Hand-over note, after the visit to a drives brand

They sell axis kits (drive, cables and motor) under their own name and have the motors made under contract. Their customers build small machining centres and loading gantries. What is missing is an AC servo motor for vertical axes, with a built-in holding brake and an absolute encoder: after a power cut the load must not drop, and the axis must not need homing. Volume is 6,000 a year.

**Duty**
- 1.7 kW from a three-phase 220 V drive: 8.1 N m at 2,000 rpm, 24 N m peak for three seconds, 3,000 rpm at most.
- Shaft load 686 N radial, 31 mm out from the mounting face, and 196 N axial either way. Bearing life 20,000 h at 2,000 rpm.
- Unpowered, the brake holds 10 N m, also when worn. The drive does the stopping. Brake supply: 24 V ±10%, 1.5 A at most.
- Angle error within 0.1°. The drive's encoder cable brings 5 V, a serial pair and a 3.6 V battery.
- Coolant mist, 40 °C, IP54.

**Fit**
- Flange 130 mm square, pilot 110 h7 and 6 mm high, four 9 mm holes on a 145 mm circle. M8 cap screws go in from the motor's side.
- Shaft end 22 h6, reaching 55 mm out, with an 8 × 7 × 40 mm key and an M6 thread.
- Their power and encoder cables end in MIL-DTL-5015 plugs, shell 20. Both plug in from the same side, square to the shaft.
- At most 180 mm behind the mounting face and 130 mm from the axis to the top of the receptacles. Everything not under a receptacle stays within the flange's square.
- At most 9.5 kg, since the motor often rides on the axis.

**Money**
They aim at 240 euros ex works. The maker is an electric-motor works that assembles by hand at bench presses. Tooling must pay back within two years, and there is no money for a new winding machine.

---

## What a vertical axis asks

The rating is 8.1 N m × 209 rad/s = 1.7 kW. Four cases size the motor: rated torque without end, 24 N m for three seconds, the 686 N pull on the shaft, and the brake at its worst. The brake has two worst cases: holding when worn, and releasing at 21.6 V with a hot coil.

## Filling the flange's square

The flange fixes the width, so the stator takes all it can: 122 mm across, inside a wall of 3.4 mm at the flats. Housing and rear shield are 128.8 mm wide: the profile may come out 0.8 mm wider and paint adds up to 0.1 mm a side, which makes 129.8 mm. At the flange's own 130 mm they could stand out of its square by 1 mm in all. The M8 screws run down notched corners. The notch floor lies 65 mm from the axis, which leaves 0.9 mm beside a 13 mm screw head.

With a 74 mm bore and a 50 mm stack, the shear at the bore is 8.1 / (2π × 0.037² × 0.05) = 19 kPa rated and 56 kPa at peak. That is reasonable for strong magnets without a fan.

| Choice | Taken | Other | Why the other loses |
|---|---|---|---|
| Poles, with 12 teeth | 10 | 8 | winding factor 0.866 against 0.933: 8% more current for the same flux |
| Core | closed, needle-wound | single teeth, joined after winding | needs new winding and joining equipment |
| Housing | extruded | die-cast | 1.5° of draft over 103 mm is 2.7 mm a side to bore away, and the die costs far more |
| Brake | between rotor and rear bearing | behind the bearing | dust and stray field beside the encoder |
| Brake type | springs hold | permanent magnet holds | releases only in a narrow band of current; ours varies with heat and supply |
| Rear shield | dished 10 mm | flat | the encoder connector needs 42 mm of cover behind the plate, so the motor grows from 163.5 to 173.5 mm |
| Encoder | magnetic, on our own board | bought optical unit | takes too much of the 240 euros |

## Torque from twelve coils

Each coil has 34 turns of two 0.75 mm strands, four coils in series to a phase. I estimate 1.02 N m/A, so 8 A rated and about 26 A at peak as the teeth saturate; both are to be tested. The voltage induced between phases at 3,000 rpm is 1.02 × 314 / √3 = 185 V. With the winding's own drop at 8 A I expect about 204 V. That is only 7% below the 220 V supply, so the winding's inductance must be measured. At about 0.57 Ω a phase when warm, copper loss is 3 × 8² × 0.57 = 109 W, which leaves through housing and flange.

The slot mouth is 4 mm. Two thicknesses of 0.25 mm liner leave a 3.5 mm lane for a 3 mm needle. The works has yet to confirm that its winder takes one. The rotor carries twenty magnets under 0.3 mm of glass tape, with a 0.7 mm running gap.

The stack is shrunk into the housing by 0.1 mm. Aluminium outgrows that at about 92 °C, so the stack is also bonded. The three adhesive grooves alone hold about 800 N m at 3 MPa.

## Holding the load

Six springs of 93 N press on two friction faces at 32.5 mm mean radius: 558 × 0.35 × 2 × 0.0325 = 12.7 N m. With the gap worn from 0.15 to 0.35 mm the springs give 522 N and 11.9 N m. Holding 10 N m then needs a friction of 0.30, so the disc must be a proper brake compound.

The coil has 24 Ω and draws 1.0 A, or 1.1 A at 26.4 V when cold. At 120 °C and 21.6 V it still has about 490 ampere-turns. I estimate a pull of 585 N across the worn gap, against 522 N of springs.

Three turned spacers set the gap. Spacer and disc are held to ±0.02 mm and the armature to ±0.01 mm, so a new gap lies between 0.1 and 0.2 mm without adjustment.

## Shaft and bearings

A 6206 in front locates the shaft, with a circlip and a shoulder on each ring. A 6204 floats at the rear under a 90 N wave spring and takes up the shaft's growth. Their centres are 118.5 mm apart, so the front one carries 686 × 166.5 / 118.5 = 964 N.

With 196 N and the spring both pushing forward, its equivalent load is 0.56 × 964 + 2.0 × 286 = 1.11 kN. Against 19.5 kN, life is (19.5 / 1.11)³ = 5,400 million turns, or 45,000 h at 2,000 rpm. That is fatigue alone: the grease may fail sooner, and its life when hot has to be worked out.

At the inner end of the output keyway, pull and peak torque together give about 28 MPa nominal. Trebled for the keyway's notch that is 84 MPa, against a fatigue limit of some 250 MPa for C45.

## Knowing the angle

A magnet sits in a holder on a 1:10 taper at the shaft's tail, 2 mm from the board. A turned register centres the board on the shaft's line. Turn counters run from the drive's battery. The board is hot, so its parts are of the 125 °C grade.

## Pieces and how they are made

| Piece | Material | Process, and what it asks |
|---|---|---|
| Housing | 6063-T6 | extruded; one section from end to end, with screw ports in it |
| Shields, encoder cover, power block | A380 | die-cast; even walls, draft, 0.5 mm on machined faces |
| Shaft | C45 | turned, hardened at the seal, ground |
| Laminations | M400-50A | stamped, 100 each for stator and rotor |
| End rings, brake bobbin | PA6-GF30 V0 | injection-moulded |
| Slot liners | polyester film | die-cut and folded |
| Link ring, encoder board | FR4 | circuit boards |
| Brake body | S235 | turned and milled |
| Armature, end plate | S235 | stamped, ground flat |
| Friction disc | phenolic brake compound | pressed, then faced to thickness |
| Brake hub | sintered steel | pressed with its teeth, bored |
| Brake springs | spring steel | coiled, ends ground |
| Brake spacers, magnet holder | free-cutting steel, brass | turned |
| Balance plates | aluminium 5052 | stamped, bored |
| Gaskets, lead bush | NBR | die-cut; moulded |

Magnets, bearings, shaft seal, O-rings, circlips, keys, screws, plugs and receptacles are bought.

## Leads and leaks

A ring-shaped board joins the 24 coil ends, which saves hand-made splices, and passes 24 V to the brake's plug. Five leads rise through a rubber bush into the power block. Their slack lets the connector lift clear for soldering. The earth pin is 1.5 mm longer than the phase pins, so it makes first. The housing is milled bare under the block for earthing.

O-rings close the three round joints and flat gaskets the block and connectors. A lip seal runs on the hardened shaft.

## Building it at a bench

1. Wind the stator, shrink it into the housing and solder on the link ring.
2. Build the rotor on its shaft, then add the brake hub and the front shield with its bearing.
3. Lower the housing over the rotor on guide rods, against the magnets' pull.
4. Release the brake with 24 V, slide it onto the hub and plug it in.
5. Press on the rear bearing, then add rear shield, encoder and cover.
6. Fit the connectors, lip seal and output key, then test and calibrate.

Four screws open the cover to reach the encoder. Changing the brake means pulling the rear bearing.

## Check against the brief

| Target | Verdict |
|---|---|
| 8.1 and 24 N m, 3,000 rpm on 220 V | to be tested |
| Shaft load, 20,000 h | met for fatigue: 45,000 h; grease life open |
| Brake 10 N m when worn | to be tested: 11.9 N m if friction reaches 0.35 |
| Brake supply 1.5 A | met: 1.1 A; release at 21.6 V hot to be tested |
| Angle within 0.1° | to be tested after calibration |
| 5 V, serial pair, 3.6 V battery | leads for all three; the drive's protocol is to be asked of the buyer |
| Flange, shaft end | met: 130 mm, pilot 109.98 × 6 mm, 9 mm holes on 145 mm; shaft 21.99 × 55 mm, key 8 × 7 × 40 mm, M6 |
| Shell 20 plugs, from one side | met for the shells; pin layout to be tested with their plugs |
| 180 mm behind the face | met: 163.5 mm |
| 130 mm above the axis | met: 114.8 mm |
| Within the flange's square | met: 129.8 mm at most, over the paint |
| 9.5 kg | met on an estimate of 8.3 kg; to be weighed |
| IP54, 40 °C | to be tested |
| 240 euros, two-year payback | not costed: parts, hours and tooling at 6,000 a year must be added up before release; served by the extruded housing, the existing winder and our own encoder |

Trade-offs I accept:
- The hub's teeth leave about half a degree of play when the brake is shut.
- The needle has 0.25 mm on each side.

Still open:
- The worn brake releases with only 12% in hand. If the test falls short, its coil needs thicker wire.
- The winding has no temperature sensor, so the drive's overload trip protects it. The buyer must say if it suits this motor.
- At peak the 23 A power pins carry 26 A for three seconds. Their maker must rate them for that, or they must be larger.

design.py (build123d, millimetres) builds the pieces and their assembly, and ends with product, the parts list, where each made piece names the folder of its shop programs. Its other words: bodies: what moves as one, the first standing still; joins: how the copies of a body hold; joints: a tree, each at 0 in the pose drawn; after: joints that move first; stops: copies that meet at the end of a range; springs: their two ends; cables: drawn only; order: each copy with the way it comes from, and how far; show: about six seconds of the product at work; stands: false if it is held, hung or bolted down; mounted: what a wall, door or bench holds; carries: the load of its use; yearly: how many are made in a year; spec: the ratings, loads, sizes and flows of such a product; drives: what moves each axis; tools: tool points with their payload; tolerances: datums, sizes and fits that matter, by piece. Part 1 of 3:

FILE: design.py
"""AC servo motor, 130 mm flange, 1.7 kW, 220 V, with a spring-applied holding brake and an absolute encoder.

Motor coordinates: z runs along the shaft toward its free end, from 0 at the mounting face; y points to the connectors.
A name that ends in _Z is a station along that axis."""

import math
from functools import cache

from build123d import *


# Shop allowances
STOCK = 0.5  # on cast faces that are machined
DRAFT, CORE_DRAFT = 1.5, 3  # die casting, degrees, outside and inside
CAST_R, LEAD_IN = 0.8, 0.5
EDGE_BREAK = 0.3  # on the cut edges of the shields that a hand meets
TAP_DRILL = {3: 2.5, 4: 3.3, 6: 5}
PITCH = {3: 0.5, 4: 0.7, 6: 1}
CLEARANCE = {3: 3.4, 4: 4.5, 6: 6.6}
DRILL_POINT = 140
CORD, CORD_GROOVE_W, CORD_GROOVE_DEEP = 1.5, 2, 1.15  # O-rings, squeezed 22%
GASKET_T, GASKET_SET = 1, 0.8  # flat gaskets of 50 Shore, as cut and as squeezed by four M3 at 0.9 N m
KEY_PRESS = 0.03  # keyways P9

FLANGE, FLANGE_R = 130, 20
BOLT_CIRCLE, BOLT_HOLE = 145, 9
PILOT_D, PILOT_H = 110, 6
PILOT_RELIEF = (1.4, 0.3)  # width and depth of the undercut at its root

# Housing
FRONT_L, HOUSING_L = 15, 103
HOUSING_W = 128.8  # the profile's 0.8 and two coats of 0.1 stay within the flange's square
HOUSING_END_Z = -FRONT_L - HOUSING_L
FLAT, STEP, EDGE_R, ROOT_R = 42, 50, 2.5, 1  # half a flat's width, and where the corner's floor meets its steps
SEAM = 0.5  # chamfer round the rear end
TIE_X, TIE_Y = 35, 58  # the shield screws, turned like a pinwheel
TIE_SCREWS = [(TIE_X, TIE_Y), (-TIE_Y, TIE_X), (-TIE_X, -TIE_Y), (TIE_Y, -TIE_X)]
TIE_TAP_DEEP = 16
EXTRUDED_BORE, FRONT_REGISTER, REAR_REGISTER = 118, 125, 123
SPIGOT_L, SPIGOT_WALL, SPIGOT_PLAY = 6, 4, 0.04
SEAT_RELIEF = (2, 0.3)  # width and depth of the groove at the stator's shoulder
GLUE_GROOVES, GLUE_GROOVE_STEP, GLUE_GROOVE_W, GLUE_GROOVE_DEEP = 3, 13, 4, 0.15  # in the stator's seat
BLOCK_SEAT_W, BLOCK_SEAT_R, BLOCK_SEAT_DEEP = 41.6, 4, 0.3  # milled through the coat, for the earth terminal and the block's feet
SEAT_Y = HOUSING_W / 2 - BLOCK_SEAT_DEEP
LEAD_SLOT_Z, LEAD_SLOT_L, LEAD_SLOT_W = -87.3, 20, 10
BUSH_L, BUSH_WALL, BUSH_LIP, BUSH_PLAY = 4, 1.2, 1, 0.2  # the rubber bush in that slot
EARTH_X, EARTH_ANGLE = 13.4, 200  # earth screw inside the power block

# Front shield
RIM_T, EAR_T, EAR_R, NOTCH_BLEND = 5.5, 12, 11.5, 1.2
TIE_BORE_D, TIE_BORE_DEEP = 11, 7
POCKET_IN_R, POCKET_OUT_R, POCKET_DEEP, RIB_W = 29.5, 51, 8, 9
WEB_Z, INNER_RIB_T, INNER_RIB_Z = -5, 3, -8
CAST_WALL, RIM_CORE_Z, HUB_CORE_Z = 2.2, -3.5, 1.5  # rim, hub and ribs are cored out from behind
SEAL_D, SEAL_OD, SEAL_W = 30, 47, 7  # DIN 3760
SEAL_STOP_D = 43
FRONT_BEARING = (30, 62, 16)  # 6206: bore, outside, width
FRONT_BEARING_Z, FRONT_HUB_D, FRONT_HUB_Z, FRONT_RELIEF_D = -9, 70, -29, 57
FRONT_BEARING_END_Z = FRONT_BEARING_Z - FRONT_BEARING[2]
BORE_CLIP = dict(groove=65, slot=2.15, t=2, lug=7.3, b=5.5, hole=2.5, gap=8.1)  # DIN 472 62 x 2

# Stator: 12 tooth coils
CORE_Z, SHEET, SHEETS = -32, 0.5, 100
CORE_L = SHEET * SHEETS
CORE_END_Z = CORE_Z - CORE_L
# The stack is shrunk in wet with a retaining adhesive for 180 C. The hot housing outgrows the fit at 92 C; the bond then carries torque and heat,
# and in the three grooves alone holds 800 N m at 3 MPa.
STATOR_D, STATOR_BORE, STATOR_SHRINK = 122, 74, 0.1
TEETH, TOOTH_W, TIP_R, YOKE_R, SLOT_MOUTH, PUNCH_R = 12, 11, 39, 53, 4, 0.3
WELD_GROOVES, WELD_GROOVE_D, WELD_GROOVE_R = 6, 3, 61.3
LINER_T, LINER_LIP, CUFF, COIL_PLAY = 0.25, 2.5, 3, 0.05  # the liners' cuffs and lips give 3 of creepage to the iron
CAP_H, CAP_R, INSULATOR_WALL, INSULATOR_DRAFT = 4.5, 1.5, 1.7, 1
INNER_CHEEK, OUTER_CHEEK = (15.6, 8), (24, 12)  # width, height
PEGS, PEG_R, PEG_D, PEG_L, PEG_PLAY, PEG_FOOT_W = 3, 56.5, 2.5, 3, 0.1, 4
PEG_SLOT_L = 3.2  # the pegs stand in radial slots, which centre an insulator however much it has shrunk
NEEDLE_LANE = SLOT_MOUTH - 2 * LINER_T  # open from the bore to the yoke for a 3 wide winding needle; it also parts the phases
COIL_IN_R, COIL_OUT_R, COIL_HALF_W = TIP_R + LINER_T + COIL_PLAY, YOKE_R - LINER_T - COIL_PLAY, TOOTH_W / 2 + LINER_T + COIL_PLAY
TAIL_D, TAIL_R, TAIL_Y, TAIL_PROUD = 1.6, 50, 4.5, 1.2  # the two ends of a coil

# Link ring
LINK_Z, LINK_ID, LINK_OD, LINK_T, TAIL_HOLE = CORE_END_Z - OUTER_CHEEK[1], 96, 120, 2, 1.8
PAD_R, PHASE_PAD_STEP = 57, 6  # degrees between the pads of the three leads
BRAKE_PAD_ANGLES, BRAKE_PAD_HOLE, BRAKE_SOCKET_ANGLE, PIN_HOLE = (103.5, 106), 1, 112.5, 0.8
BRAKE_SOCKET, BRAKE_NOSE, BRAKE_PLUG_PROUD = (8.1, 4, 5.6), (5.5, 3, 4), 3  # Harwin Datamate L-Tek, 2 ways

# Rotor: 10 poles
POLES, ROTOR_D, ROTOR_FLAT_R, ROTOR_SEAT_D, ROTOR_PRESS = 10, 72, 32, 36, 0.05
MAGNET_W, MAGNET_ROWS, MAGNET_PLAY, MAGNET_RIB, GLUE = 17.8, 2, 0.2, 0.9, 0.04
LIGHTENING_D, LIGHTENING_R = 6, 25
TAB_W, TAB_R, TAB_PLAY, TAB_WAY_R = 5, 16, 0.1, 15.5
WRAP_T, BALANCE_T, BALANCE_D, BALANCE_PRESS = 0.3, 2, 70, 0.08

# Shaft: 22 h6 end with a DIN 6885 A key
SHAFT_D, SHAFT_PLAY, SHAFT_L, COLLAR_Z, COLLAR_BLEND, SHAFT_CHAMFER, SHAFT_TAP_DEEP = 22, 0.01, 55, 7, 1.5, 1, 20
OUTPUT_KEY, OUTPUT_KEY_DEEP, OUTPUT_KEY_Z = (8, 7, 40), 4, 31
KEY_ANGLE = -135
SEAL_LAND_D, BEARING_PRESS, SHOULDER_D = SEAL_D - 0.05, 0.012, 40
FRONT_CLIP = dict(groove=28.6, slot=1.6, t=1.5, lug=5, b=3.5, hole=2, gap=4.2)  # DIN 471 30 x 1.5
HUB_CLIP = dict(groove=23.9, slot=1.3, t=1.2, lug=4.4, b=3, hole=2, gap=4.2)  # DIN 471 25 x 1.2
HUB_SEAT_D, HUB_PLAY, HUB_Z, HUB_L = 25, 0.02, -85, 16
HUB_KEY, HUB_KEY_DEEP, HUB_KEYWAY = (6, 6, 14), 3.5, 2.8
TAPER_Z, TAPER_D, TAPER_L, TAPER, TAIL_TAP_DEEP = -143, 11, 6, 0.1, 11  # encoder taper 1:10

# Rear shield
PLATE_T = 3.5
DISH_DEEP, DISH_FLOOR, COVER_REGISTER = 10, 4, 89
REAR_BEARING = (20, 47, 14)  # 6204
REAR_BEARING_Z, REAR_HUB_D, REAR_HUB_FLOOR, REAR_HUB_HOLE = -128.5, 55, 3, 30
WAVE = dict(od=46.6, id=39.2, t=0.6, high=2.2)  # 90 N at this height, 3.9 free
WAVE_SEAT_Z = REAR_BEARING_Z - REAR_BEARING[2] - WAVE["high"]
POST_R, POST_D, POST_TAP_DEEP, BOARD_Z = 23, 7, 7.5, -157
BOARD_PLAY, POST_RIB_R, POST_RIB_T, REGISTER_H = 0.1, 31.5, 3.6, 2  # the posts' ribs end in a turned register that centres the board
LUG_X, LUG_Y, LUG_W, LUG_T, LUG_BOSS_D, LUG_BOSS_H, LUG_TAP_DEEP = 28, 44.5, 10, 4, 9, 8, 7
COVER_SCREWS = [(sx * LUG_X, sy * LUG_Y) for sx in (1, -1) for sy in (1, -1)]

# Brake: 6 springs of 93 N on two faces at 32.5 mm radius hold 12.7 N m at a static friction of 0.35
BRAKE_Z = HOUSING_END_Z - DISH_DEEP
BRAKE_D, BRAKE_RIM_D, BRAKE_BORE, BRAKE_L, BRAKE_CIRCLE_R, BRAKE_MOUNT_R, BRAKE_GAP = 82, 90, 28, 21.5, 39.5, 37.5, 0.15
BRAKE_SCREW_ANGLE, BRAKE_TAP_DEEP = 30, 7.5
BRAKE_LEAD_D, BRAKE_LEAD_DEEP, SLEEVE_WALL, SLEEVE_L = 4, 6, 0.5, 12  # the leads' slot is open to the pole face, so that they drop in with the coil
BRAKE_LEAD_AT = BRAKE_L - BRAKE_LEAD_DEEP + BRAKE_LEAD_D / 2
WINDOW_IN_R, WINDOW_OUT_R, WINDOW_DEEP = 23, 34, 15
BOBBIN_L, BOBBIN_T, BOBBIN_RIM_T, BOBBIN_PLAY, TAPE_ROOM, RESIN_SUNK = 14.4, 1, 0.85, 0.15, 0.6, 0.2
SPRINGS, SPRING_D, SPRING_WIRE, SPRING_COILS, SPRING_FREE, SPRING_POCKET_D, SPRING_POCKET = 6, 7.5, 1.3, 4, 12.7, 7.9, 9.5
ARMATURE_T, END_PLATE_T, END_PLATE_BORE = 4.8, 2.8, 47
DISC_T, DISC_D, DISC_FACE_ID, DISC_RELIEF = 4.5, 71, 59, 0.3
SPACER_D, SPACER_BORE, SPACER_PLAY = 7, 4.2, 0.2
SPACER_L = BRAKE_GAP + ARMATURE_T + DISC_T
FACED_BAND, GROUND_BAND = 0.02, 0.01  # plus or minus, on the three lengths that set the air gap
POLE_FACE_Z = BRAKE_Z + BRAKE_L
SPLINE_MODULE, SPLINE_TEETH, SPLINE_ANGLE, SPLINE_L, SPLINE_BACKLASH = 1.5, 28, 30, 8, 0.2
SPLINE_TIP, SPLINE_ROOT = 0.6, 0.8  # tooth heights in modules
SPLINE_TIP_R = SPLINE_MODULE * (SPLINE_TEETH / 2 + SPLINE_TIP)
HUB_COLLAR_D, HUB_BLANK_BORE, HUB_RECESS_D, TOOTH_LEAD_IN = 36, 24.4, 35, 20  # the teeth's ends slope by 20 degrees from root to tip

# Encoder
HOLDER_Z, HOLDER_D, HOLDER_BORE_DEEP, HOLDER_WEB, HOLDER_SINK_D = -143.5, 16, 6, 3, 9.2
SENSE_MAGNET_D, SENSE_MAGNET_T = 10, 2.5
HOLDER_L = HOLDER_BORE_DEEP + HOLDER_WEB + SENSE_MAGNET_T
BOARD_D, BOARD_T, BOARD_HOLE = 58, 1.6, 3.2
SOCKET_X, SOCKET_L, SOCKET_W, SOCKET_H, WAYS, WAY_PITCH, PLUG_PROUD = 26, 9.4, 18, 6.4, 7, 2, 2.5  # Molex DuraClik

# Encoder cover
COVER_Z = HOUSING_END_Z - PLATE_T
COVER_D, COVER_L, COVER_FLOOR, COVER_EDGE_R = 95, 42, 2, 3
FINS, FIN_TOP, FIN_T, FIN_STEP, FIN_X, FIN_L = 3, 33.5, 3.5, 6.5, 45.5, 29
PEDESTAL_W, PEDESTAL_Y = 41, 55.5
PEDESTAL_ROOM, PEDESTAL_BOSS_R, PEDESTAL_TAP_DEEP = 32, 3.2, 7
SIGNAL_Z = COVER_Z - COVER_L / 2

# Power block
POWER_Z, BLOCK_W, BLOCK_H, BLOCK_R, BLOCK_EDGE_R = -75, 41, 25.1, 3.5, 1
BLOCK_ROOM, BLOCK_BOSS_R, BLOCK_DECK = 36, 3.8, 3
FEET_APART, FEET_PLAY = 49, 0.3  # four bare feet at its corners stop the gasket's squeeze and earth the block

# Connectors: MIL-DTL-5015 box receptacles MS3102, shell 20, thread 1 1/4-18 UNEF
SHELL_FLANGE, SHELL_FLANGE_R, SHELL_FLANGE_T, SHELL_HOLES, SHELL_HOLE = 38.1, 2, 3, 29.4, 3.2
SHELL_THREAD_D, SHELL_PITCH, SHELL_TURNS, SHELL_NECK_D, SHELL_NECK_H = 31.75, 25.4 / 18, 10, 30, 4.5
SHELL_H, SHELL_BORE = 21, 27.5
SHELL_REAR_D, SHELL_REAR_L, INSERT_D, INSERT_TOP, CUP_L = 28.6, 7, 25, 5, 4  # the standard's 1 1/8 inch barrel
THICK_CONTACT, THIN_CONTACT = (2.4, 17.5), (1.6, 14)  # sizes 12 and 16: diameter, height of the tip
EARTH_AHEAD = 1.5  # the earth contact is of size 12 and so much longer: it makes first and breaks last
PHASE_CONTACTS = [(-7.2, 0), (0, 0), (7.2, 0)]
EARTH_CONTACT, BRAKE_CONTACTS = (-7.4, -6.7), [(-3.5, 8), (5.5, -6.5)]
SIGNAL_CONTACT_R = 9.5
SIGNAL_CONTACTS = [(SIGNAL_CONTACT_R * math.cos(a), SIGNAL_CONTACT_R * math.sin(a)) for a in (math.radians(48 + 360 / 11 * k) for k in (0, 1, 3, 4, 5, 6, 7))]
GASKET_W, GASKET_HOLE, DECK_HOLE = 39, 29.5, 30
WASHERS_T = 1.3  # flat and spring washer under a connector screw

# Leads
POWER_WIRE_D, BRAKE_WIRE_D, SIGNAL_WIRE_D = 1.8, 1.2, 1
BRAKE_RISES, BRAKE_RISE_Y, COIL_LEAD_YS = [(-3, -86.4), (3, -85)], 58, (51, 55)  # x and z of the brake leads in the bush; where the coil's leads turn to their plug
EARTH_RUN, SIGNAL_LOOP_R = 31, 38.7
# Each lead lies in a loop inside the block, so that the connector lifts 40 clear for soldering: height above the housing, corners in the connector's plane.
PHASE_LOOPS = [(8.5, [(-13, -8), (-8, -13), (13, -17)]), (4.5, [(-6, -5), (-1, -20), (14, -5)]), (6.5, [(10, -17), (-2, -16), (-13, -12)])]
BRAKE_LOOPS = [(8.5, [(8, 15), (6, -7), (-4, 1)]), (10.5, [(-14, 8), (-12, -11), (-1, 6)])]
EARTH_LOOP = (6.5, [(-15, 12), (3, 4)])

BLOCK_Y = SEAT_Y + GASKET_SET
POWER_Y = BLOCK_Y + BLOCK_H + GASKET_SET
SIGNAL_Y = PEDESTAL_Y + GASKET_SET
ON_BASE, FLIP = (Align.CENTER, Align.CENTER, Align.MIN), Rot(X=180)


def polar(r, degrees):
    return r * math.cos(math.radians(degrees)), r * math.sin(math.radians(degrees))


def turned(point, degrees):
    return polar(math.hypot(*point), math.degrees(math.atan2(point[1], point[0])) + degrees)


def rise(length, degrees):
    return length * math.tan(math.radians(degrees))


def rearward(z):
    """A sketch plane at z that extrudes toward the rear."""
    return Plane((0, 0, z), x_dir=(-1, 0, 0), z_dir=(0, 0, -1))


def upward(y, z):
    """The plane of a connector seat, y above the axis; its own y points rearward."""
    return Plane((0, y, z), x_dir=(1, 0, 0), z_dir=(0, 1, 0))


def half_section(*points):
    """A sketch of (radius, z) points, to revolve about z."""
    with BuildSketch(Plane.XZ) as section:
        Polygon(*points, align=None)
    return section.sketch


def drilled(place, d, deep):
    """A blind hole with the drill's point, entering at place along its -z."""
    with BuildPart() as hole:
        revolve(half_section((0, 0), (0, -deep - rise(d / 2, 90 - DRILL_POINT / 2)), (d / 2, -deep), (d / 2, 0)), Axis.Z)
    return place * hole.part


def drill_depth(size, tapped):
    return tapped + 3 * PITCH[size]


def tapped(place, size, deep):
    """A blind thread and the tap drill's hole under it."""
    with BuildPart() as hole:
        add(drilled(Location(), TAP_DRILL[size], drill_depth(size, deep)))
        Cylinder(size / 2, deep, align=(Align.CENTER, Align.CENTER, Align.MAX))
    return place * hole.part


def core_pin(place, d, deep, draft=DRAFT):
    """A cored hole, d across at its mouth, entering at place along its -z."""
    with BuildPart() as pin:
        revolve(half_section((0, 0), (0, -deep), (d / 2 - rise(deep, draft), -deep), (d / 2, 0)), Axis.Z)
    return place * pin.part


def circles_at(part, z):
    return [e for e in part.edges() if abs(e.bounding_box().min.Z - z) < 1e-3 and abs(e.bounding_box().max.Z - z) < 1e-3]


def face_at(part, z):
    """The largest flat face at z."""
    return part.faces().filter_by(Plane.XY).filter_by_position(Axis.Z, z - 1e-3, z + 1e-3).sort_by(SortBy.AREA)[-1]


def housing_corners(width=HOUSING_W):
    """The housing's outline as (x, y, corner radius)."""
    corner = [((width / 2, FLAT), EDGE_R), ((STEP, FLAT), ROOT_R), ((FLAT, STEP), ROOT_R), ((FLAT, width / 2), EDGE_R)]
    return [(*turned(point, 90 * k), r) for k in range(4) for point, r in corner]


def rounded_outline(corners):
    """A sketch of (x, y) or (x, y, corner radius) points."""
    with BuildSketch() as outline:
        Polygon(*[c[:2] for c in corners], align=None)
        for r in {c[2] for c in corners if len(c) > 2}:
            fillet([v for v in outline.vertices() if any(c[2:] == (r,) and math.dist(c[:2], (v.X, v.Y)) < 1e-4 for c in corners)], r)
    return outline.sketch


def spigot_line(register, z, way):
    """A spigot with its O-ring groove, from the shoulder at z to the chamfered end, as (radius, z) points."""
    r, near = (register - SPIGOT_PLAY) / 2, (SPIGOT_L - CORD_GROOVE_W) / 2
    line = [(r, 0), (r, near), (r - CORD_GROOVE_DEEP, near), (r - CORD_GROOVE_DEEP, near + CORD_GROOVE_W), (r, near + CORD_GROOVE_W), (r, SPIGOT_L - LEAD_IN), (r - LEAD_IN, SPIGOT_L)]
    return [(radius, z + way * along) for radius, along in line]


# Castings and housing

MOUNTING_HOLES = [polar(BOLT_CIRCLE / 2, 45 + 90 * k) for k in range(4)]


def front_shield_cores():
    """What the rear half of the die takes out: the room for the winding, and the heavy places of rim, ribs and hub."""
    back, hub_end = -FRONT_L - STOCK, FRONT_HUB_Z - STOCK
    room_r, hub_r = FRONT_REGISTER / 2 - STOCK / 2, FRONT_HUB_D / 2 + rise(WEB_Z - hub_end, DRAFT)
    with BuildPart() as room:
        revolve(half_section((hub_r, WEB_Z), (FRONT_HUB_D / 2, hub_end), (room_r + rise(back - hub_end, 2), hub_end), (room_r - rise(RIM_CORE_Z - back, 2), RIM_CORE_Z),
                             (PILOT_D / 2 - 1, RIM_CORE_Z), (POCKET_OUT_R, WEB_Z)), Axis.Z)
        fillet([e for z in (RIM_CORE_Z, WEB_Z) for e in circles_at(room.part, z) if not POCKET_OUT_R - 1 < e.radius < PILOT_D / 2], CAST_R)
        with BuildSketch(rearward(RIM_CORE_Z)):
            with PolarLocations((room_r + hub_r) / 2, 6):
                Rectangle(room_r - hub_r + 4, INNER_RIB_T)
            with Locations(*[(-x, y) for x, y in TIE_SCREWS]):
                Circle(TIE_BORE_D / 2 + CAST_WALL)
        extrude(amount=RIM_CORE_Z - INNER_RIB_Z, taper=CORE_DRAFT, mode=Mode.SUBTRACT)
        with BuildSketch(Plane.XY.offset(WEB_Z - 2 * CAST_R)):
            with PolarLocations((POCKET_OUT_R + hub_r) / 2 + 1, 3, 90):
                RectangleRounded(POCKET_OUT_R - hub_r + 1.8, RIB_W - 1.5 * CAST_WALL, 1.5)
        extrude(amount=HUB_CORE_Z - WEB_Z + 2 * CAST_R, taper=CORE_DRAFT)
        fillet(room.edges().group_by(Axis.Z)[-1], CAST_R)
    with BuildPart() as lobes:
        with BuildSketch(Plane.XY.offset(back)) as mouths:
            add(rounded_outline(housing_corners(FLANGE)))
            offset(amount=-CAST_WALL)
            Circle(FRONT_REGISTER / 2 + CAST_WALL * 0.8, mode=Mode.SUBTRACT)
            with Locations(*TIE_SCREWS):
                Circle(2 * EAR_R, mode=Mode.SUBTRACT)
            fillet([v for v in mouths.vertices() if math.hypot(v.X, v.Y) < FRONT_REGISTER / 2 + CAST_WALL], 1.2)
        extrude(amount=RIM_CORE_Z - back, taper=2)
    with BuildPart() as hub:
        inner, outer, slope = SEAL_OD / 2 + CAST_WALL, FRONT_RELIEF_D / 2, rise(HUB_CORE_Z - FRONT_BEARING_Z, 2)
        seat_r, stop_r, lip_z = FRONT_BEARING[1] / 2 - STOCK, SEAL_STOP_D / 2 - STOCK, FRONT_BEARING_Z + LEAD_IN
        revolve(half_section((0, hub_end), (seat_r + STOCK / 2, hub_end), (seat_r - STOCK / 2, FRONT_BEARING_Z - STOCK), (outer, FRONT_BEARING_Z - STOCK), (outer - slope, HUB_CORE_Z),
                             (inner, HUB_CORE_Z), (inner - slope, lip_z), (stop_r, lip_z), (stop_r, STOCK - SEAL_W), (0, STOCK - SEAL_W)), Axis.Z)
        fillet(circles_at(hub.part, HUB_CORE_Z), CAST_R)
    through = [core_pin(Pos(x, y, back) * FLIP, CLEARANCE[6] - STOCK, FRONT_L - TIE_BORE_DEEP + 2 * STOCK) for x, y in TIE_SCREWS]
    return [room.part, lobes.part, hub.part, *through]


def front_shield_pins():
    """The cores of the front half: the seal's bore, the counterbores and the mounting holes."""
    return [core_pin(Pos(Z=PILOT_H), SEAL_OD - STOCK, PILOT_H + SEAL_W - STOCK), *[core_pin(Pos(x, y, STOCK), TIE_BORE_D - STOCK, TIE_BORE_DEEP) for x, y in TIE_SCREWS],
            *[core_pin(Pos(x, y, STOCK), BOLT_HOLE - STOCK, EAR_T + STOCK) for x, y in MOUNTING_HOLES]]


@cache
def front_shield_casting():
    back, hub_end, pilot_r = -FRONT_L - STOCK, FRONT_HUB_Z - STOCK, PILOT_D / 2 + STOCK
    corner = rounded_outline([(FLANGE, FLAT), (FLANGE, FLANGE), (FLAT, FLANGE), (FLAT, STEP, 2 * NOTCH_BLEND), (STEP, FLAT, 2 * NOTCH_BLEND)])
    with BuildPart() as ear:
        with BuildSketch(rearward(-RIM_T)):
            Circle(EAR_R + 0.1)
        extrude(amount=EAR_T - RIM_T, taper=DRAFT)
        fillet(circles_at(ear.part, -EAR_T), NOTCH_BLEND)
    with BuildPart() as notch:
        with BuildSketch(Plane.XY.offset(back)) as round_ear:
            add(corner)
            with Locations(MOUNTING_HOLES[0]):
                Circle(EAR_R - rise(-back - RIM_T, DRAFT), mode=Mode.SUBTRACT)
            fillet([v for v in round_ear.vertices() if max(v.X, v.Y) < FLANGE], NOTCH_BLEND + 0.3)
        extrude(amount=-back - RIM_T, taper=DRAFT)
        fillet(notch.edges().group_by(Axis.Z)[-1], NOTCH_BLEND)
        with BuildPart():
            with BuildSketch(Plane.XY.offset(back)):
                add(corner)
            extrude(amount=-back - EAR_T + NOTCH_BLEND / 2, taper=DRAFT)
            add(Pos(*MOUNTING_HOLES[0]) * ear.part, mode=Mode.SUBTRACT)
    with BuildPart() as pockets:
        with BuildSketch(rearward(PILOT_H)) as mouths:
            Circle(POCKET_OUT_R)
            Circle(POCKET_IN_R, mode=Mode.SUBTRACT)
            with PolarLocations(PILOT_D / 4, 3, 90):
                Rectangle(PILOT_D / 2, RIB_W, mode=Mode.SUBTRACT)
            fillet(mouths.vertices(), 3.5)
        extrude(amount=POCKET_DEEP, taper=2 * CORE_DRAFT)
        fillet(pockets.edges().group_by(Axis.Z)[0], 2)
    with BuildPart() as casting:
        with BuildSketch(rearward(STOCK)):
            RectangleRounded(FLANGE, FLANGE, FLANGE_R)
        extrude(amount=STOCK - back, taper=1)
        with PolarLocations(0, 4):
            add(notch.part, mode=Mode.SUBTRACT)
        revolve(half_section((0, PILOT_H), (0, hub_end), (FRONT_HUB_D / 2 + 1, hub_end), (pilot_r + rise(PILOT_H, DRAFT), STOCK), (pilot_r, PILOT_H)), Axis.Z)
        add(pockets.part, mode=Mode.SUBTRACT)
        fillet([e for e in circles_at(casting.part, PILOT_H) if (e @ 0).length < PILOT_D / 2], CAST_R)
        for core in front_shield_cores() + front_shield_pins():
            add(core, mode=Mode.SUBTRACT)
    return casting.part


def front_face_line():
    """What is turned from the front, from the rim inward."""
    r, (wide, deep) = PILOT_D / 2 - 0.01, PILOT_RELIEF
    return [(r - deep, 0), (r - deep, wide / 2), (r, wide), (r, PILOT_H - LEAD_IN), (r - LEAD_IN, PILOT_H)]


def seal_bore_line():
    return [(SEAL_OD / 2 + LEAD_IN, PILOT_H), (SEAL_OD / 2, PILOT_H - 2 * LEAD_IN), (SEAL_OD / 2, -SEAL_W), (SEAL_STOP_D / 2, -SEAL_W), (SEAL_STOP_D / 2, FRONT_BEARING_Z - 1)]


def front_seat_line():
    r = FRONT_BEARING[1] / 2
    return [(r + LEAD_IN, FRONT_HUB_Z), (r, FRONT_HUB_Z + LEAD_IN), (r, FRONT_BEARING_Z), (FRONT_RELIEF_D / 2 - 1, FRONT_BEARING_Z)]


def front_register_line():
    r, end = FRONT_REGISTER / 2, SPIGOT_L + LEAD_IN - FRONT_L
    return [(r + LEAD_IN, -FRONT_L), (r, 1.5 - FRONT_L), (r, end), (r - 1, end)]


def make_front_shield():
    with BuildPart() as shield:
        add(front_shield_casting())
        revolve(half_section(*front_face_line(), (FLANGE, PILOT_H), (FLANGE, 0)), Axis.Z, mode=Mode.SUBTRACT)
        revolve(half_section(*seal_bore_line(), (0, FRONT_BEARING_Z - 1), (0, PILOT_H)), Axis.Z, mode=Mode.SUBTRACT)
        revolve(half_section(*front_register_line(), (STEP, FRONT_HUB_Z), (0, FRONT_HUB_Z), (0, FRONT_HUB_Z - 1), (FLANGE, FRONT_HUB_Z - 1), (FLANGE, -FRONT_L)), Axis.Z, mode=Mode.SUBTRACT)
        revolve(half_section(*front_seat_line(), (0, FRONT_BEARING_Z), (0, FRONT_HUB_Z)), Axis.Z, mode=Mode.SUBTRACT)
        with Locations((0, 0, FRONT_BEARING_END_Z - BORE_CLIP["slot"])):
            Cylinder(BORE_CLIP["groove"] / 2, BORE_CLIP["slot"], align=ON_BASE, mode=Mode.SUBTRACT)
        with Locations(*MOUNTING_HOLES):
            Hole(BOLT_HOLE / 2, FRONT_L)
        with Locations(*TIE_SCREWS):
            CounterBoreHole(CLEARANCE[6] / 2, TIE_BORE_D / 2, TIE_BORE_DEEP, FRONT_L)
        chamfer([e for e in face_at(shield.part, 0).edges() if (e @ 0).length > PILOT_D / 2], EDGE_BREAK)
    return shield.part


def screw_ports():
    """The profile has eight ports; four are tapped at both ends."""
    return TIE_SCREWS + [(-x, y) for x, y in TIE_SCREWS]


def housing_bore_line():
    """From the rear end to the stator's shoulder; the joint with the front shield is z = 0."""
    register, seat = REAR_REGISTER / 2, STATOR_D / 2
    return [(register + LEAD_IN, -HOUSING_L), (register, 1.5 - HOUSING_L), (register, CORE_END_Z + FRONT_L - 2), (seat, CORE_END_Z + FRONT_L), (seat, CORE_Z + FRONT_L),
            (EXTRUDED_BORE / 2 - 1, CORE_Z + FRONT_L)]


def seat_grooves():
    """The relief at the stator's shoulder and the grooves for its adhesive: rear flank, width, depth."""
    middles = [CORE_Z - CORE_L / 2 + GLUE_GROOVE_STEP * (k - (GLUE_GROOVES - 1) / 2) for k in range(GLUE_GROOVES)]
    return [*[(z - GLUE_GROOVE_W / 2, GLUE_GROOVE_W, GLUE_GROOVE_DEEP) for z in middles], (CORE_Z - SEAT_RELIEF[0], *SEAT_RELIEF)]


def make_housing():
    seat = upward(SEAT_Y, POWER_Z + FRONT_L)
    with BuildPart() as housing:
        with BuildSketch(Plane.XY.offset(SPIGOT_L)):
            add(rounded_outline(housing_corners()))
            Circle(EXTRUDED_BORE / 2, mode=Mode.SUBTRACT)
            with Locations(*screw_ports()):
                Circle(TAP_DRILL[6] / 2, mode=Mode.SUBTRACT)
        extrude(amount=-HOUSING_L - SPIGOT_L)
        chamfer(housing.faces().sort_by(Axis.Z)[0].outer_wire().edges(), SEAM)
        revolve(half_section(*housing_bore_line(), (0, -HOUSING_L)), Axis.Z, mode=Mode.SUBTRACT)
        revolve(half_section(*spigot_line(FRONT_REGISTER, 0, 1), (FLANGE, SPIGOT_L), (FLANGE, 0)), Axis.Z, mode=Mode.SUBTRACT)
        for z, wide, deep in seat_grooves():
            with Locations((0, 0, z + FRONT_L)):
                Cylinder(STATOR_D / 2 + deep, wide, align=ON_BASE, mode=Mode.SUBTRACT)
        with Locations(*[(x, y, z) for x, y in TIE_SCREWS for z in (-TIE_TAP_DEEP, -HOUSING_L)]):
            Cylinder(6 / 2, TIE_TAP_DEEP, align=ON_BASE, mode=Mode.SUBTRACT)
        with BuildSketch(seat):
            RectangleRounded(BLOCK_SEAT_W, BLOCK_SEAT_W, BLOCK_SEAT_R)
        extrude(amount=BLOCK_SEAT_DEEP, mode=Mode.SUBTRACT)
        with BuildSketch(seat):
            with GridLocations(SHELL_HOLES, SHELL_HOLES, 2, 2):
                Circle(3 / 2)
            with Locations((EARTH_X, 0)):
                Circle(4 / 2)
            with Locations((0, POWER_Z - LEAD_SLOT_Z)):
                SlotOverall(LEAD_SLOT_L, LEAD_SLOT_W)
        extrude(amount=-10, mode=Mode.SUBTRACT)
        with BuildSketch(upward(SEAT_Y, LEAD_SLOT_Z + FRONT_L)):
            SlotOverall(LEAD_SLOT_L + 2 * BUSH_LIP, LEAD_SLOT_W + 2 * BUSH_LIP)
        extrude(amount=-BUSH_LIP, mode=Mode.SUBTRACT)
    return housing.part


def make_lead_bush():
    """z = 0 is the top of its lip, which lies in the housing's recess under the block's gasket."""
    with BuildPart() as bush:
        for more, deep in ((2 * BUSH_LIP - BUSH_PLAY, BUSH_LIP), (0, BUSH_L)):
            with BuildSketch():
                SlotOverall(LEAD_SLOT_L + more, LEAD_SLOT_W + more)
                SlotOverall(LEAD_SLOT_L - 2 * BUSH_WALL, LEAD_SLOT_W - 2 * BUSH_WALL, mode=Mode.SUBTRACT)
            extrude(amount=-deep)
    return bush.part


# The rear shield's z = 0 is the face that meets the housing.
DISH_BACK = -DISH_DEEP - DISH_FLOOR
WAVE_SEAT = WAVE_SEAT_Z - HOUSING_END_Z
HUB_BACK = WAVE_SEAT - REAR_HUB_FLOOR
POST_TOP = BOARD_Z - HOUSING_END_Z


@cache
def rear_shield_casting():
    back, top = -PLATE_T - STOCK, SPIGOT_L + STOCK
    spigot_r, room_r, dish_r = REAR_REGISTER / 2 + STOCK, REAR_REGISTER / 2 - SPIGOT_WALL, COVER_REGISTER / 2 + STOCK
    pilot_r, seat_r = BRAKE_D / 2 - STOCK, REAR_BEARING[1] / 2 - STOCK
    with BuildPart() as casting:
        revolve(half_section(
            (spigot_r, top), (room_r + 0.4, top), (room_r, 0), (pilot_r + STOCK / 2, 0), (pilot_r - STOCK / 2, STOCK - DISH_DEEP),
            (seat_r + STOCK / 2, STOCK - DISH_DEEP), (seat_r - STOCK, WAVE_SEAT + STOCK), (REAR_HUB_HOLE / 2, WAVE_SEAT + STOCK), (REAR_HUB_HOLE / 2 + 0.2, HUB_BACK),
            (REAR_HUB_D / 2, HUB_BACK), (REAR_HUB_D / 2 + 0.5, DISH_BACK), (dish_r - 0.2, DISH_BACK), (dish_r + 0.1, back), (spigot_r + 0.2, back), (spigot_r + 0.2, STOCK)), Axis.Z)
        fillet([e for e in circles_at(casting.part, DISH_BACK) if e.radius < BRAKE_CIRCLE_R] + [e for e in circles_at(casting.part, 0) if e.radius > STEP], 1.5)
        fillet([e for z, r in ((back, dish_r), (STOCK - DISH_DEEP, pilot_r), (WAVE_SEAT + STOCK, seat_r)) for e in circles_at(casting.part, z) if abs(e.radius - r) < 1], CAST_R)
        with BuildPart() as plate:
            with BuildSketch(rearward(STOCK)):
                add(rounded_outline(housing_corners()))
            extrude(amount=STOCK - back, taper=DRAFT)
            Cylinder(REAR_REGISTER / 2, 4 * PLATE_T, mode=Mode.SUBTRACT)
        with BuildSketch():
            with Locations(*COVER_SCREWS):
                Circle(LUG_BOSS_D / 2)
        extrude(amount=LUG_BOSS_H, taper=CORE_DRAFT)
        with BuildSketch():
            with Locations(*[Pos(x, y) * Rot(Z=math.degrees(math.atan2(y, x))) for x, y in COVER_SCREWS]):
                Rectangle(room_r + 1 - math.hypot(LUG_X, LUG_Y), LUG_BOSS_D - 1, align=(Align.MIN, Align.CENTER))
        extrude(amount=SPIGOT_L, taper=CORE_DRAFT)
        with BuildSketch(rearward(HUB_BACK)):
            with PolarLocations(POST_R, 4, 45):
                Circle(POST_D / 2)
        extrude(amount=HUB_BACK - POST_TOP + STOCK, taper=DRAFT)
        with BuildPart() as ribs:
            with BuildSketch(rearward(DISH_BACK)):
                with PolarLocations(REAR_HUB_D / 2 - 2, 4, 45):
                    Rectangle(POST_RIB_R - REAR_HUB_D / 2 + 2, POST_RIB_T, align=(Align.MIN, Align.CENTER))
            extrude(amount=DISH_BACK - POST_TOP + REGISTER_H, taper=DRAFT)
            add(core_pin(Pos(Z=POST_TOP - REGISTER_H) * FLIP, BOARD_D + BOARD_PLAY - STOCK, REGISTER_H - STOCK, CORE_DRAFT), mode=Mode.SUBTRACT)
        for x, y in COVER_SCREWS:
            add(core_pin(Pos(x, y, back) * FLIP, TAP_DRILL[4] - 0.1, LUG_TAP_DEEP + 1), mode=Mode.SUBTRACT)
    return casting.part


def rear_seat_line():
    pilot, seat = BRAKE_D / 2, REAR_BEARING[1] / 2 + 0.01
    return [(pilot + LEAD_IN, 0), (pilot, -LEAD_IN), (pilot, -DISH_DEEP), (seat + LEAD_IN, -DISH_DEEP), (seat, -DISH_DEEP - LEAD_IN), (seat, WAVE_SEAT), (REAR_HUB_HOLE / 2 - 1, WAVE_SEAT)]


def cover_spigot_line():
    *line, (r, _), (end_r, _) = spigot_line(COVER_REGISTER, -PLATE_T, -1)
    return [*line, (r, DISH_BACK + LEAD_IN), (end_r, DISH_BACK)]


def board_seat_line():
    r, top = (BOARD_D + BOARD_PLAY) / 2, POST_TOP - REGISTER_H
    return [(r + LEAD_IN, top), (r, top + LEAD_IN), (r, POST_TOP), (POST_R - POST_D, POST_TOP)]


def make_rear_shield():
    with BuildPart() as shield:
        add(rear_shield_casting())
        revolve(half_section(*spigot_line(REAR_REGISTER, 0, 1), (REAR_REGISTER / 2 - LEAD_IN - 1, SPIGOT_L + 1), (FLANGE, SPIGOT_L + 1), (FLANGE, 0)), Axis.Z, mode=Mode.SUBTRACT)
        revolve(half_section(*rear_seat_line(), (0, WAVE_SEAT), (0, 0)), Axis.Z, mode=Mode.SUBTRACT)
        revolve(half_section(*cover_spigot_line(), (BRAKE_D / 2, POST_TOP), (FLANGE, POST_TOP), (FLANGE, -PLATE_T)), Axis.Z, mode=Mode.SUBTRACT)
        chamfer(face_at(shield.part, -PLATE_T).outer_wire().edges(), EDGE_BREAK)
        revolve(half_section(*board_seat_line(), (POST_R - POST_D, POST_TOP - REGISTER_H)), Axis.Z, mode=Mode.SUBTRACT)
        with Locations(*TIE_SCREWS):
            Hole(CLEARANCE[6] / 2, PLATE_T)
        with Locations((0, 0, -DISH_DEEP)):
            with PolarLocations(BRAKE_MOUNT_R, 3, BRAKE_SCREW_ANGLE):
                Hole(CLEARANCE[4] / 2, DISH_FLOOR)
        for x, y in COVER_SCREWS:
            add(tapped(Location((x, y, -PLATE_T), (180, 0, 0)), 4, LUG_TAP_DEEP), mode=Mode.SUBTRACT)
        for k in range(4):
            add(tapped(Location((*polar(POST_R, 45 + 90 * k), POST_TOP), (180, 0, 0)), 3, POST_TAP_DEEP), mode=Mode.SUBTRACT)
    return shield.part


def cover_room():
    """The inside of the cover as cast."""
    r, floor = COVER_REGISTER / 2 - STOCK, COVER_FLOOR - COVER_L
    with BuildPart() as room:
        with BuildSketch(rearward(STOCK)):
            Circle(r)
        extrude(amount=STOCK - floor, taper=DRAFT)
        fillet(room.edges().group_by(Axis.Z)[0], 2)
    return room.part


def connector_room(width, boss_r, corner_r):
    """A square way behind a connector, with a boss for each of its screws."""
    with BuildSketch() as room:
        Rectangle(width, width)
        with GridLocations(width, width, 2, 2):
            side = width - SHELL_HOLES + 2 * boss_r
            RectangleRounded(side, side, boss_r, mode=Mode.SUBTRACT)
        fillet([v for v in room.vertices() if max(abs(v.X), abs(v.Y)) > width / 2 - 0.01], corner_r)
    return room.sketch


def pedestal_cores():
    """The way for the signal connector and the leads of its four threads, which a slide forms."""
    top = upward(PEDESTAL_Y + 2, -COVER_L / 2)
    with BuildPart() as way:
        with BuildSketch(top.reverse()):
            add(connector_room(PEDESTAL_ROOM, PEDESTAL_BOSS_R, 1))
        extrude(amount=PEDESTAL_Y / 3, taper=2)
    return [way.part, *[core_pin(top.location * place, TAP_DRILL[3], PEDESTAL_TAP_DEEP + 3, 1) for place in GridLocations(SHELL_HOLES, SHELL_HOLES, 2, 2).local_locations]]


@cache
def encoder_cover_casting():
    with BuildPart() as casting:
        with BuildSketch(rearward(STOCK)) as outline:
            Circle(COVER_D / 2)
            Rectangle(PEDESTAL_W, PEDESTAL_Y + STOCK / 2 + rise(COVER_L, DRAFT), align=(Align.CENTER, Align.MIN))
            fillet(outline.vertices().filter_by(lambda v: 0 < v.Y < COVER_D / 2), 1)
        extrude(amount=COVER_L + STOCK, taper=DRAFT)
        fillet([e for e in casting.edges().group_by(Axis.Z)[0] if e.center().Y < PEDESTAL_Y], COVER_EDGE_R)
        with BuildSketch(rearward(STOCK)):
            with Locations(*[(0, side * (FIN_TOP - FIN_T / 2 - k * FIN_STEP)) for side in (1, -1) for k in range(FINS)]):
                RectangleRounded(2 * FIN_X, FIN_T, 1)
        extrude(amount=FIN_L + STOCK, taper=1)
        with BuildSketch(rearward(STOCK)):
            for x, y in COVER_SCREWS[:2]:
                SlotCenterPoint((0, 0), (x, y), LUG_W)
        extrude(amount=LUG_T + STOCK, taper=DRAFT)
        add([cover_room(), *pedestal_cores()], mode=Mode.SUBTRACT)
    return casting.part


def cover_bore_line():
    r, deep = COVER_REGISTER / 2, DISH_BACK + PLATE_T - 1
    return [(r + LEAD_IN, 0), (r, -1.5), (r, deep), (r - 1.5, deep - 1.5)]


def make_encoder_cover():
    seat = upward(PEDESTAL_Y, -COVER_L / 2)
    with BuildPart() as cover:
        add(encoder_cover_casting())
        split(bisect_by=Plane.XY, keep=Keep.BOTTOM)
        split(bisect_by=seat, keep=Keep.BOTTOM)
        revolve(half_section(*cover_bore_line(), (0, cover_bore_line()[-1][1]), (0, 0)), Axis.Z, mode=Mode.SUBTRACT)
        with Locations(*COVER_SCREWS):
            Hole(CLEARANCE[4] / 2, LUG_T)
        for place in GridLocations(SHELL_HOLES, SHELL_HOLES, 2, 2).local_locations:
            add(tapped(seat.location * place, 3, PEDESTAL_TAP_DEEP), mode=Mode.SUBTRACT)
    return cover.part


@cache
def power_block_casting():
    """z = 0 is the face that bears on the gasket."""
    foot = -GASKET_SET - STOCK
    with BuildPart() as casting:
        with BuildSketch(Plane.XY.offset(foot)):
            RectangleRounded(BLOCK_W, BLOCK_W, BLOCK_R)
        extrude(amount=BLOCK_H - foot, taper=1)
        fillet(casting.edges().group_by(Axis.Z)[-1], BLOCK_EDGE_R)
        with BuildPart(mode=Mode.SUBTRACT) as room:
            with BuildSketch(Plane.XY.offset(foot)):
                add(connector_room(BLOCK_ROOM, BLOCK_BOSS_R, 2))
            extrude(amount=BLOCK_H - BLOCK_DECK - foot, taper=2)
            fillet(room.edges().group_by(Axis.Z)[-1], CAST_R)
        add(core_pin(Pos(Z=BLOCK_H - BLOCK_DECK) * FLIP, DECK_HOLE, BLOCK_DECK, CORE_DRAFT), mode=Mode.SUBTRACT)
        for place in GridLocations(SHELL_HOLES, SHELL_HOLES, 2, 2).local_locations:
            add(core_pin(place * Pos(Z=foot) * FLIP, CLEARANCE[3] + 2 * rise(BLOCK_H - foot, DRAFT), BLOCK_H - foot), mode=Mode.SUBTRACT)
    return casting.part


def make_power_block():
    with BuildPart() as block:
        add(power_block_casting())
        split(bisect_by=Plane.XY.offset(-GASKET_SET), keep=Keep.TOP)
        with BuildSketch():
            Rectangle(FEET_APART, FEET_APART, rotation=45)
        extrude(amount=-GASKET_SET, mode=Mode.SUBTRACT)
    return block.part


def gasket_corners(width):
    return [(sx * width / 2, sy * width / 2, BLOCK_R) for sx, sy in ((1, 1), (-1, 1), (-1, -1), (1, -1))]


def block_gasket_corners():
    """A square with its corners cut away for the block's feet."""
    side = (FEET_APART - FEET_PLAY) / math.sqrt(2) - BLOCK_W / 2
    return [(*turned((BLOCK_W / 2, y), 90 * k), 1.5) for k in range(4) for y in (-side, side)]


def block_gasket_window():
    far, near = BLOCK_ROOM / 2 - 0.5, SHELL_HOLES / 2 - SHELL_HOLE / 2 - 3
    return [(*turned(point, 90 * k), 1.5) for k in range(4) for point in ((far, near), (near, near), (near, far))]


def make_block_gasket():
    with BuildPart() as gasket:
        with BuildSketch():
            add(rounded_outline(block_gasket_corners()))
            add(rounded_outline(block_gasket_window()), mode=Mode.SUBTRACT)
            with GridLocations(SHELL_HOLES, SHELL_HOLES, 2, 2):
                Circle(SHELL_HOLE / 2, mode=Mode.SUBTRACT)
        extrude(amount=GASKET_T)
    return gasket.part


def make_connector_gasket():
    with BuildPart() as gasket:
        with BuildSketch():
            add(rounded_outline(gasket_corners(GASKET_W)))
            Circle(GASKET_HOLE / 2, mode=Mode.SUBTRACT)
            with GridLocations(SHELL_HOLES, SHELL_HOLES, 2, 2):
                Circle(SHELL_HOLE / 2, mode=Mode.SUBTRACT)
        extrude(amount=GASKET_T)
    return gasket.part


# Shaft and rotor

SHOULDER_Z = CORE_Z + BALANCE_T
HUB_END_Z = HUB_Z - HUB_L
HUB_CLIP_Z = HUB_END_Z + HUB_CLIP["t"]  # the circlip lies sunk in the hub's end
TAIL_Z = TAPER_Z - TAPER_L
ROTOR_SEAT = ROTOR_SEAT_D + ROTOR_PRESS
FRONT_JOURNAL, REAR_JOURNAL, HUB_JOURNAL = FRONT_BEARING[0] + BEARING_PRESS, REAR_BEARING[0] + BEARING_PRESS, HUB_SEAT_D - HUB_PLAY


def shaft_front_line(more=0):
    """From the free end to the shoulder, as (radius, z); more is stock on the ground faces."""
    end, land, seat = (SHAFT_D - SHAFT_PLAY) / 2 + more, SEAL_LAND_D / 2 + more, FRONT_JOURNAL / 2 + more
    return [(end - SHAFT_CHAMFER, SHAFT_L), (end, SHAFT_L - SHAFT_CHAMFER), (end, COLLAR_Z), (land - LEAD_IN, COLLAR_Z), (land, COLLAR_Z - 2 * LEAD_IN),
            (land, FRONT_BEARING_Z + 1.2), (seat, FRONT_BEARING_Z + 0.2), (seat, FRONT_BEARING_END_Z), (SHOULDER_D / 2 - LEAD_IN, FRONT_BEARING_END_Z),
            (SHOULDER_D / 2, FRONT_BEARING_END_Z - LEAD_IN), (SHOULDER_D / 2, SHOULDER_Z)]


def shaft_rear_line(more=0):
    """From the tail to the shoulder."""
    seat, hub, core = REAR_JOURNAL / 2 + more, HUB_JOURNAL / 2 + more, ROTOR_SEAT / 2 + more
    return [((TAPER_D - TAPER * TAPER_L) / 2, TAIL_Z), (TAPER_D / 2, TAPER_Z), (seat - LEAD_IN, TAPER_Z), (seat, TAPER_Z + LEAD_IN), (seat, REAR_BEARING_Z),
            (hub - 0.3, REAR_BEARING_Z), (hub, REAR_BEARING_Z + 0.3), (hub, HUB_Z), (core - LEAD_IN, HUB_Z), (core, HUB_Z + 2 * LEAD_IN), (core, SHOULDER_Z), (SHOULDER_D / 2, SHOULDER_Z)]


def shaft_grooves():
    """The two circlip grooves: diameter, rear flank, width."""
    return [(FRONT_CLIP["groove"], FRONT_BEARING_Z, FRONT_CLIP["slot"]), (HUB_CLIP["groove"], HUB_CLIP_Z - HUB_CLIP["slot"], HUB_CLIP["slot"])]


def shaft_keyways():
    """Output key, laminations' tabs, brake key: floor's height, middle, length, width."""
    tab_start, tab_end = CORE_Z + TAB_W / 2, HUB_Z - TAB_W / 2
    return [(SHAFT_D / 2 - OUTPUT_KEY_DEEP, OUTPUT_KEY_Z, OUTPUT_KEY[2], OUTPUT_KEY[0] - KEY_PRESS),
            (TAB_WAY_R, (tab_start + tab_end) / 2, tab_start - tab_end, TAB_W),
            (HUB_SEAT_D / 2 - HUB_KEY_DEEP, (HUB_Z + HUB_CLIP_Z) / 2, HUB_KEY[2], HUB_KEY[0] - KEY_PRESS)]

def make_shaft():
    with BuildPart() as shaft:
        revolve(half_section((0, SHAFT_L), (0, TAIL_Z), *shaft_rear_line(), *shaft_front_line()[-2::-1]), Axis.Z)
        fillet([e for e in circles_at(shaft.part, COLLAR_Z) if e.radius < SHAFT_D / 2], COLLAR_BLEND)
        for d, z, w in shaft_grooves():
            revolve(half_section((d / 2, z), (d / 2 + 2, z), (d / 2 + 2, z + w), (d / 2, z + w)), Axis.Z, mode=Mode.SUBTRACT)
        for floor, z, length, width in shaft_keyways():
            with BuildSketch(upward(floor, z)):
                SlotOverall(length, width, rotation=90)
            extrude(amount=width, mode=Mode.SUBTRACT)
        add(tapped(Location((0, 0, SHAFT_L)), 6, SHAFT_TAP_DEEP), mode=Mode.SUBTRACT)
        add(tapped(Location((0, 0, TAIL_Z), (180, 0, 0)), 4, TAIL_TAP_DEEP), mode=Mode.SUBTRACT)
    return shaft.part


def rotor_corners():
    """Ten magnet flats with a low rib between each two."""
    y, top = MAGNET_W / 2 + MAGNET_PLAY, ROTOR_FLAT_R + MAGNET_RIB
    pole = [(top, -y), (ROTOR_FLAT_R, -y), (ROTOR_FLAT_R, y), (top, y)]
    return [(*turned(point, 360 / POLES * k), PUNCH_R) for k in range(POLES) for point in pole]


def make_rotor_lamination():
    with BuildPart() as sheet:
        with BuildSketch():
            add(rounded_outline(rotor_corners()))
            Circle(ROTOR_SEAT_D / 2, mode=Mode.SUBTRACT)
            with Locations((0, TAB_R)):
                Rectangle(TAB_W - TAB_PLAY, ROTOR_SEAT_D / 2 - TAB_R + 1, align=(Align.CENTER, Align.MIN))
            with PolarLocations(LIGHTENING_R, POLES):
                Circle(LIGHTENING_D / 2, mode=Mode.SUBTRACT)
        extrude(amount=SHEET)
    return sheet.part


def make_magnet():
    with BuildPart() as magnet:
        with BuildSketch():
            with Locations((ROTOR_FLAT_R + GLUE, 0)):
                Rectangle(ROTOR_D / 2, MAGNET_W, align=(Align.MIN, Align.CENTER))
            Circle(ROTOR_D / 2, mode=Mode.INTERSECT)
        extrude(amount=CORE_L / MAGNET_ROWS - GLUE)
    return magnet.part


def ring(inner_d, outer_d, length):
    with BuildPart() as part:
        Cylinder(outer_d / 2, length, align=ON_BASE)
        Hole(inner_d / 2)
    return part.part


def make_magnet_wrap():
    return ring(ROTOR_D + GLUE, ROTOR_D + 2 * WRAP_T, CORE_L)


def balance_bore_line():
    r = (ROTOR_SEAT - BALANCE_PRESS) / 2
    return [(r + LEAD_IN, BALANCE_T), (r, BALANCE_T - LEAD_IN), (r, 0)]


def make_balance_plate():
    with BuildPart() as plate:
        revolve(half_section(*balance_bore_line(), (BALANCE_D / 2, 0), (BALANCE_D / 2, BALANCE_T)), Axis.Z)
    return plate.part


# Stator

def slot_corners(turn, hollow_r=PUNCH_R):
    """The slot that follows the tooth at this angle, open to the bore."""
    half = 180 / TEETH
    mouth = (TIP_R - rise(SLOT_MOUTH / 2, half) * math.cos(math.radians(half))) / math.cos(math.radians(half))
    side = [((mouth - LINER_LIP - 2, -SLOT_MOUTH / 2), None), ((mouth, -SLOT_MOUTH / 2), PUNCH_R),
            (turned((TIP_R, TOOTH_W / 2), -half), hollow_r), (turned((YOKE_R, TOOTH_W / 2), -half), hollow_r)]
    corners = [*side, ((YOKE_R / math.cos(math.radians(half)), 0), hollow_r), *[((x, -y), r) for (x, y), r in side[::-1]]]
    return [(*turned(point, turn + half), r) if r else turned(point, turn + half) for point, r in corners]


def weld_grooves():
    return [polar(WELD_GROOVE_R, 360 / WELD_GROOVES * (k + 0.5)) for k in range(WELD_GROOVES)]


def peg_places(r=PEG_R):
    return [polar(r, 360 / PEGS * (k + 0.5)) for k in range(PEGS)]


def make_stator_lamination():
    with BuildPart() as sheet:
        with BuildSketch():
            Circle((STATOR_D + STATOR_SHRINK) / 2)
            Circle(STATOR_BORE / 2, mode=Mode.SUBTRACT)
            with PolarLocations(0, TEETH):
                add(rounded_outline(slot_corners(0)), mode=Mode.SUBTRACT)
            with Locations(*weld_grooves()):
                Circle(WELD_GROOVE_D / 2, mode=Mode.SUBTRACT)
            with PolarLocations(PEG_R, PEGS, 180 / PEGS):
                SlotOverall(PEG_SLOT_L, PEG_D + PEG_PLAY, mode=Mode.SUBTRACT)
        extrude(amount=SHEET)
    return sheet.part


def liner_corners():
    """The liner's side toward the iron, from lip to lip, in the slot that follows the tooth along x."""
    _, *corners, _ = slot_corners(0, PUNCH_R + LINER_T)
    dx, dy = polar(LINER_LIP, 180 / TEETH)
    first, last = [(x - dx, y - dy) for x, y, _ in (corners[0], corners[-1])]
    return [first, *corners, last]


def make_slot_liner():
    """One folded sheet covers both flanks, the yoke and the backs of the tips; z = 0 is its middle."""
    first, *_, last = liner_corners()
    with BuildPart() as liner:
        with BuildSketch():
            slot = add(rounded_outline(slot_corners(0, PUNCH_R + LINER_T)))
            offset(slot, amount=-LINER_T, mode=Mode.SUBTRACT)
            with Locations(Pos(*[(a + b) / 2 for a, b in zip(first, last)]) * Rot(Z=180 / TEETH)):
                Rectangle(SLOT_MOUTH, 2 * SLOT_MOUTH, align=(Align.MAX, Align.CENTER), mode=Mode.SUBTRACT)
        extrude(amount=CORE_L / 2 + CUFF, both=True)
    return liner.part


def coil_reach(x):
    """How far a coil may spread sideways at x along its tooth."""
    return rise(x, 180 / TEETH) - NEEDLE_LANE / 2 / math.cos(math.radians(180 / TEETH))


def make_tooth_insulator():
    """A ring of caps and cheeks for one end of the stack, whose face is z = 0. Nothing of it stands out over a slot."""
    wall, slope = INSULATOR_WALL, rise(CAP_H, INSULATOR_DRAFT)
    with BuildPart() as tooth:
        with BuildSketch(Plane.YZ.offset(TIP_R - wall / 2)) as cap:
            Polygon((TOOTH_W / 2, 0), (TOOTH_W / 2 - slope, CAP_H), (slope - TOOTH_W / 2, CAP_H), (-TOOTH_W / 2, 0), align=None)
            fillet(cap.vertices().group_by(Axis.Y)[-1], CAP_R)
        extrude(amount=YOKE_R - TIP_R + wall)
        for x, (wide, high) in ((TIP_R - wall / 2, INNER_CHEEK), (YOKE_R + wall / 2, OUTER_CHEEK)):
            with BuildSketch():
                with Locations((x, 0)):
                    RectangleRounded(wall, wide, wall / 3)
            extrude(amount=high, taper=INSULATOR_DRAFT)
        with BuildPart(mode=Mode.SUBTRACT) as hollow:
            with BuildSketch():
                with Locations(((TIP_R + YOKE_R) / 2, 0)):
                    RectangleRounded(YOKE_R - TIP_R, TOOTH_W - 2 * wall, wall / 2)
            extrude(amount=CAP_H - wall, taper=CORE_DRAFT)
            fillet(hollow.edges().group_by(Axis.Z)[-1], wall / 3)
    with BuildPart() as insulator:
        with BuildSketch():
            RegularPolygon(YOKE_R + wall, TEETH, major_radius=False, rotation=180 / TEETH)
            RegularPolygon(YOKE_R, TEETH, major_radius=False, rotation=180 / TEETH, mode=Mode.SUBTRACT)
        extrude(amount=CUFF, taper=INSULATOR_DRAFT)
        with PolarLocations(0, TEETH):
            add(tooth.part)
        with BuildSketch():
            with PolarLocations(PEG_R, PEGS, 180 / PEGS):
                Circle(PEG_FOOT_W / 2)
                Rectangle(PEG_R - YOKE_R - wall / 2, PEG_FOOT_W, align=(Align.MAX, Align.CENTER))
        extrude(amount=wall, taper=INSULATOR_DRAFT)
        for x, y in peg_places():
            add(core_pin(Pos(x, y), PEG_D, PEG_L, CORE_DRAFT))
    return insulator.part


def make_coil():
    """34 turns of two 0.75 mm strands, needle-wound round the tooth along x: 30 of copper in 63 mm2. Both ends stand rearward through the link ring."""
    core_l, corner_r = CORE_L + 2 * CAP_H, CAP_R + LINER_T + COIL_PLAY
    with BuildPart() as coil:
        for x in (COIL_IN_R, COIL_OUT_R):
            thick = coil_reach(x) - COIL_HALF_W
            with BuildSketch(Plane.YZ.offset(x)):
                RectangleRounded(2 * coil_reach(x), core_l + 2 * thick, thick + corner_r)
        loft(ruled=True)
        with BuildSketch(Plane.YZ):
            RectangleRounded(2 * COIL_HALF_W, core_l + 0.02, corner_r)
        extrude(amount=YOKE_R, mode=Mode.SUBTRACT)
        with BuildSketch(rearward(-core_l / 2 - 1)):
            with Locations((-TAIL_R, TAIL_Y), (-TAIL_R, -TAIL_Y)):
                Circle(TAIL_D / 2)
        extrude(amount=OUTER_CHEEK[1] - CAP_H - 1 + LINK_T + TAIL_PROUD)
    return coil.part


def tooth_angle(k):
    """The teeth count on from the slot at the top."""
    return 90 + 360 / TEETH * (k + 0.5)


def tail_places():
    return [turned((TAIL_R, side * TAIL_Y), tooth_angle(k)) for k in range(TEETH) for side in (-1, 1)]


def phase_pads():
    return [polar(PAD_R, 90 + k * PHASE_PAD_STEP) for k in (1, 0, -1)]


def brake_pads():
    return [polar(PAD_R, angle) for angle in BRAKE_PAD_ANGLES]


def brake_pins():
    return [turned((PAD_R, side * WAY_PITCH / 2), BRAKE_SOCKET_ANGLE) for side in (-1, 1)]


def make_link_ring():
    """z = 0 is its rear face, which carries the brake's socket."""
    with BuildPart() as board:
        add(ring(LINK_ID, LINK_OD, LINK_T))
        for places, d in ((tail_places() + phase_pads(), TAIL_HOLE), (brake_pads(), BRAKE_PAD_HOLE), (brake_pins(), PIN_HOLE)):
            with Locations(*places):
                Hole(d / 2)
    return board.part
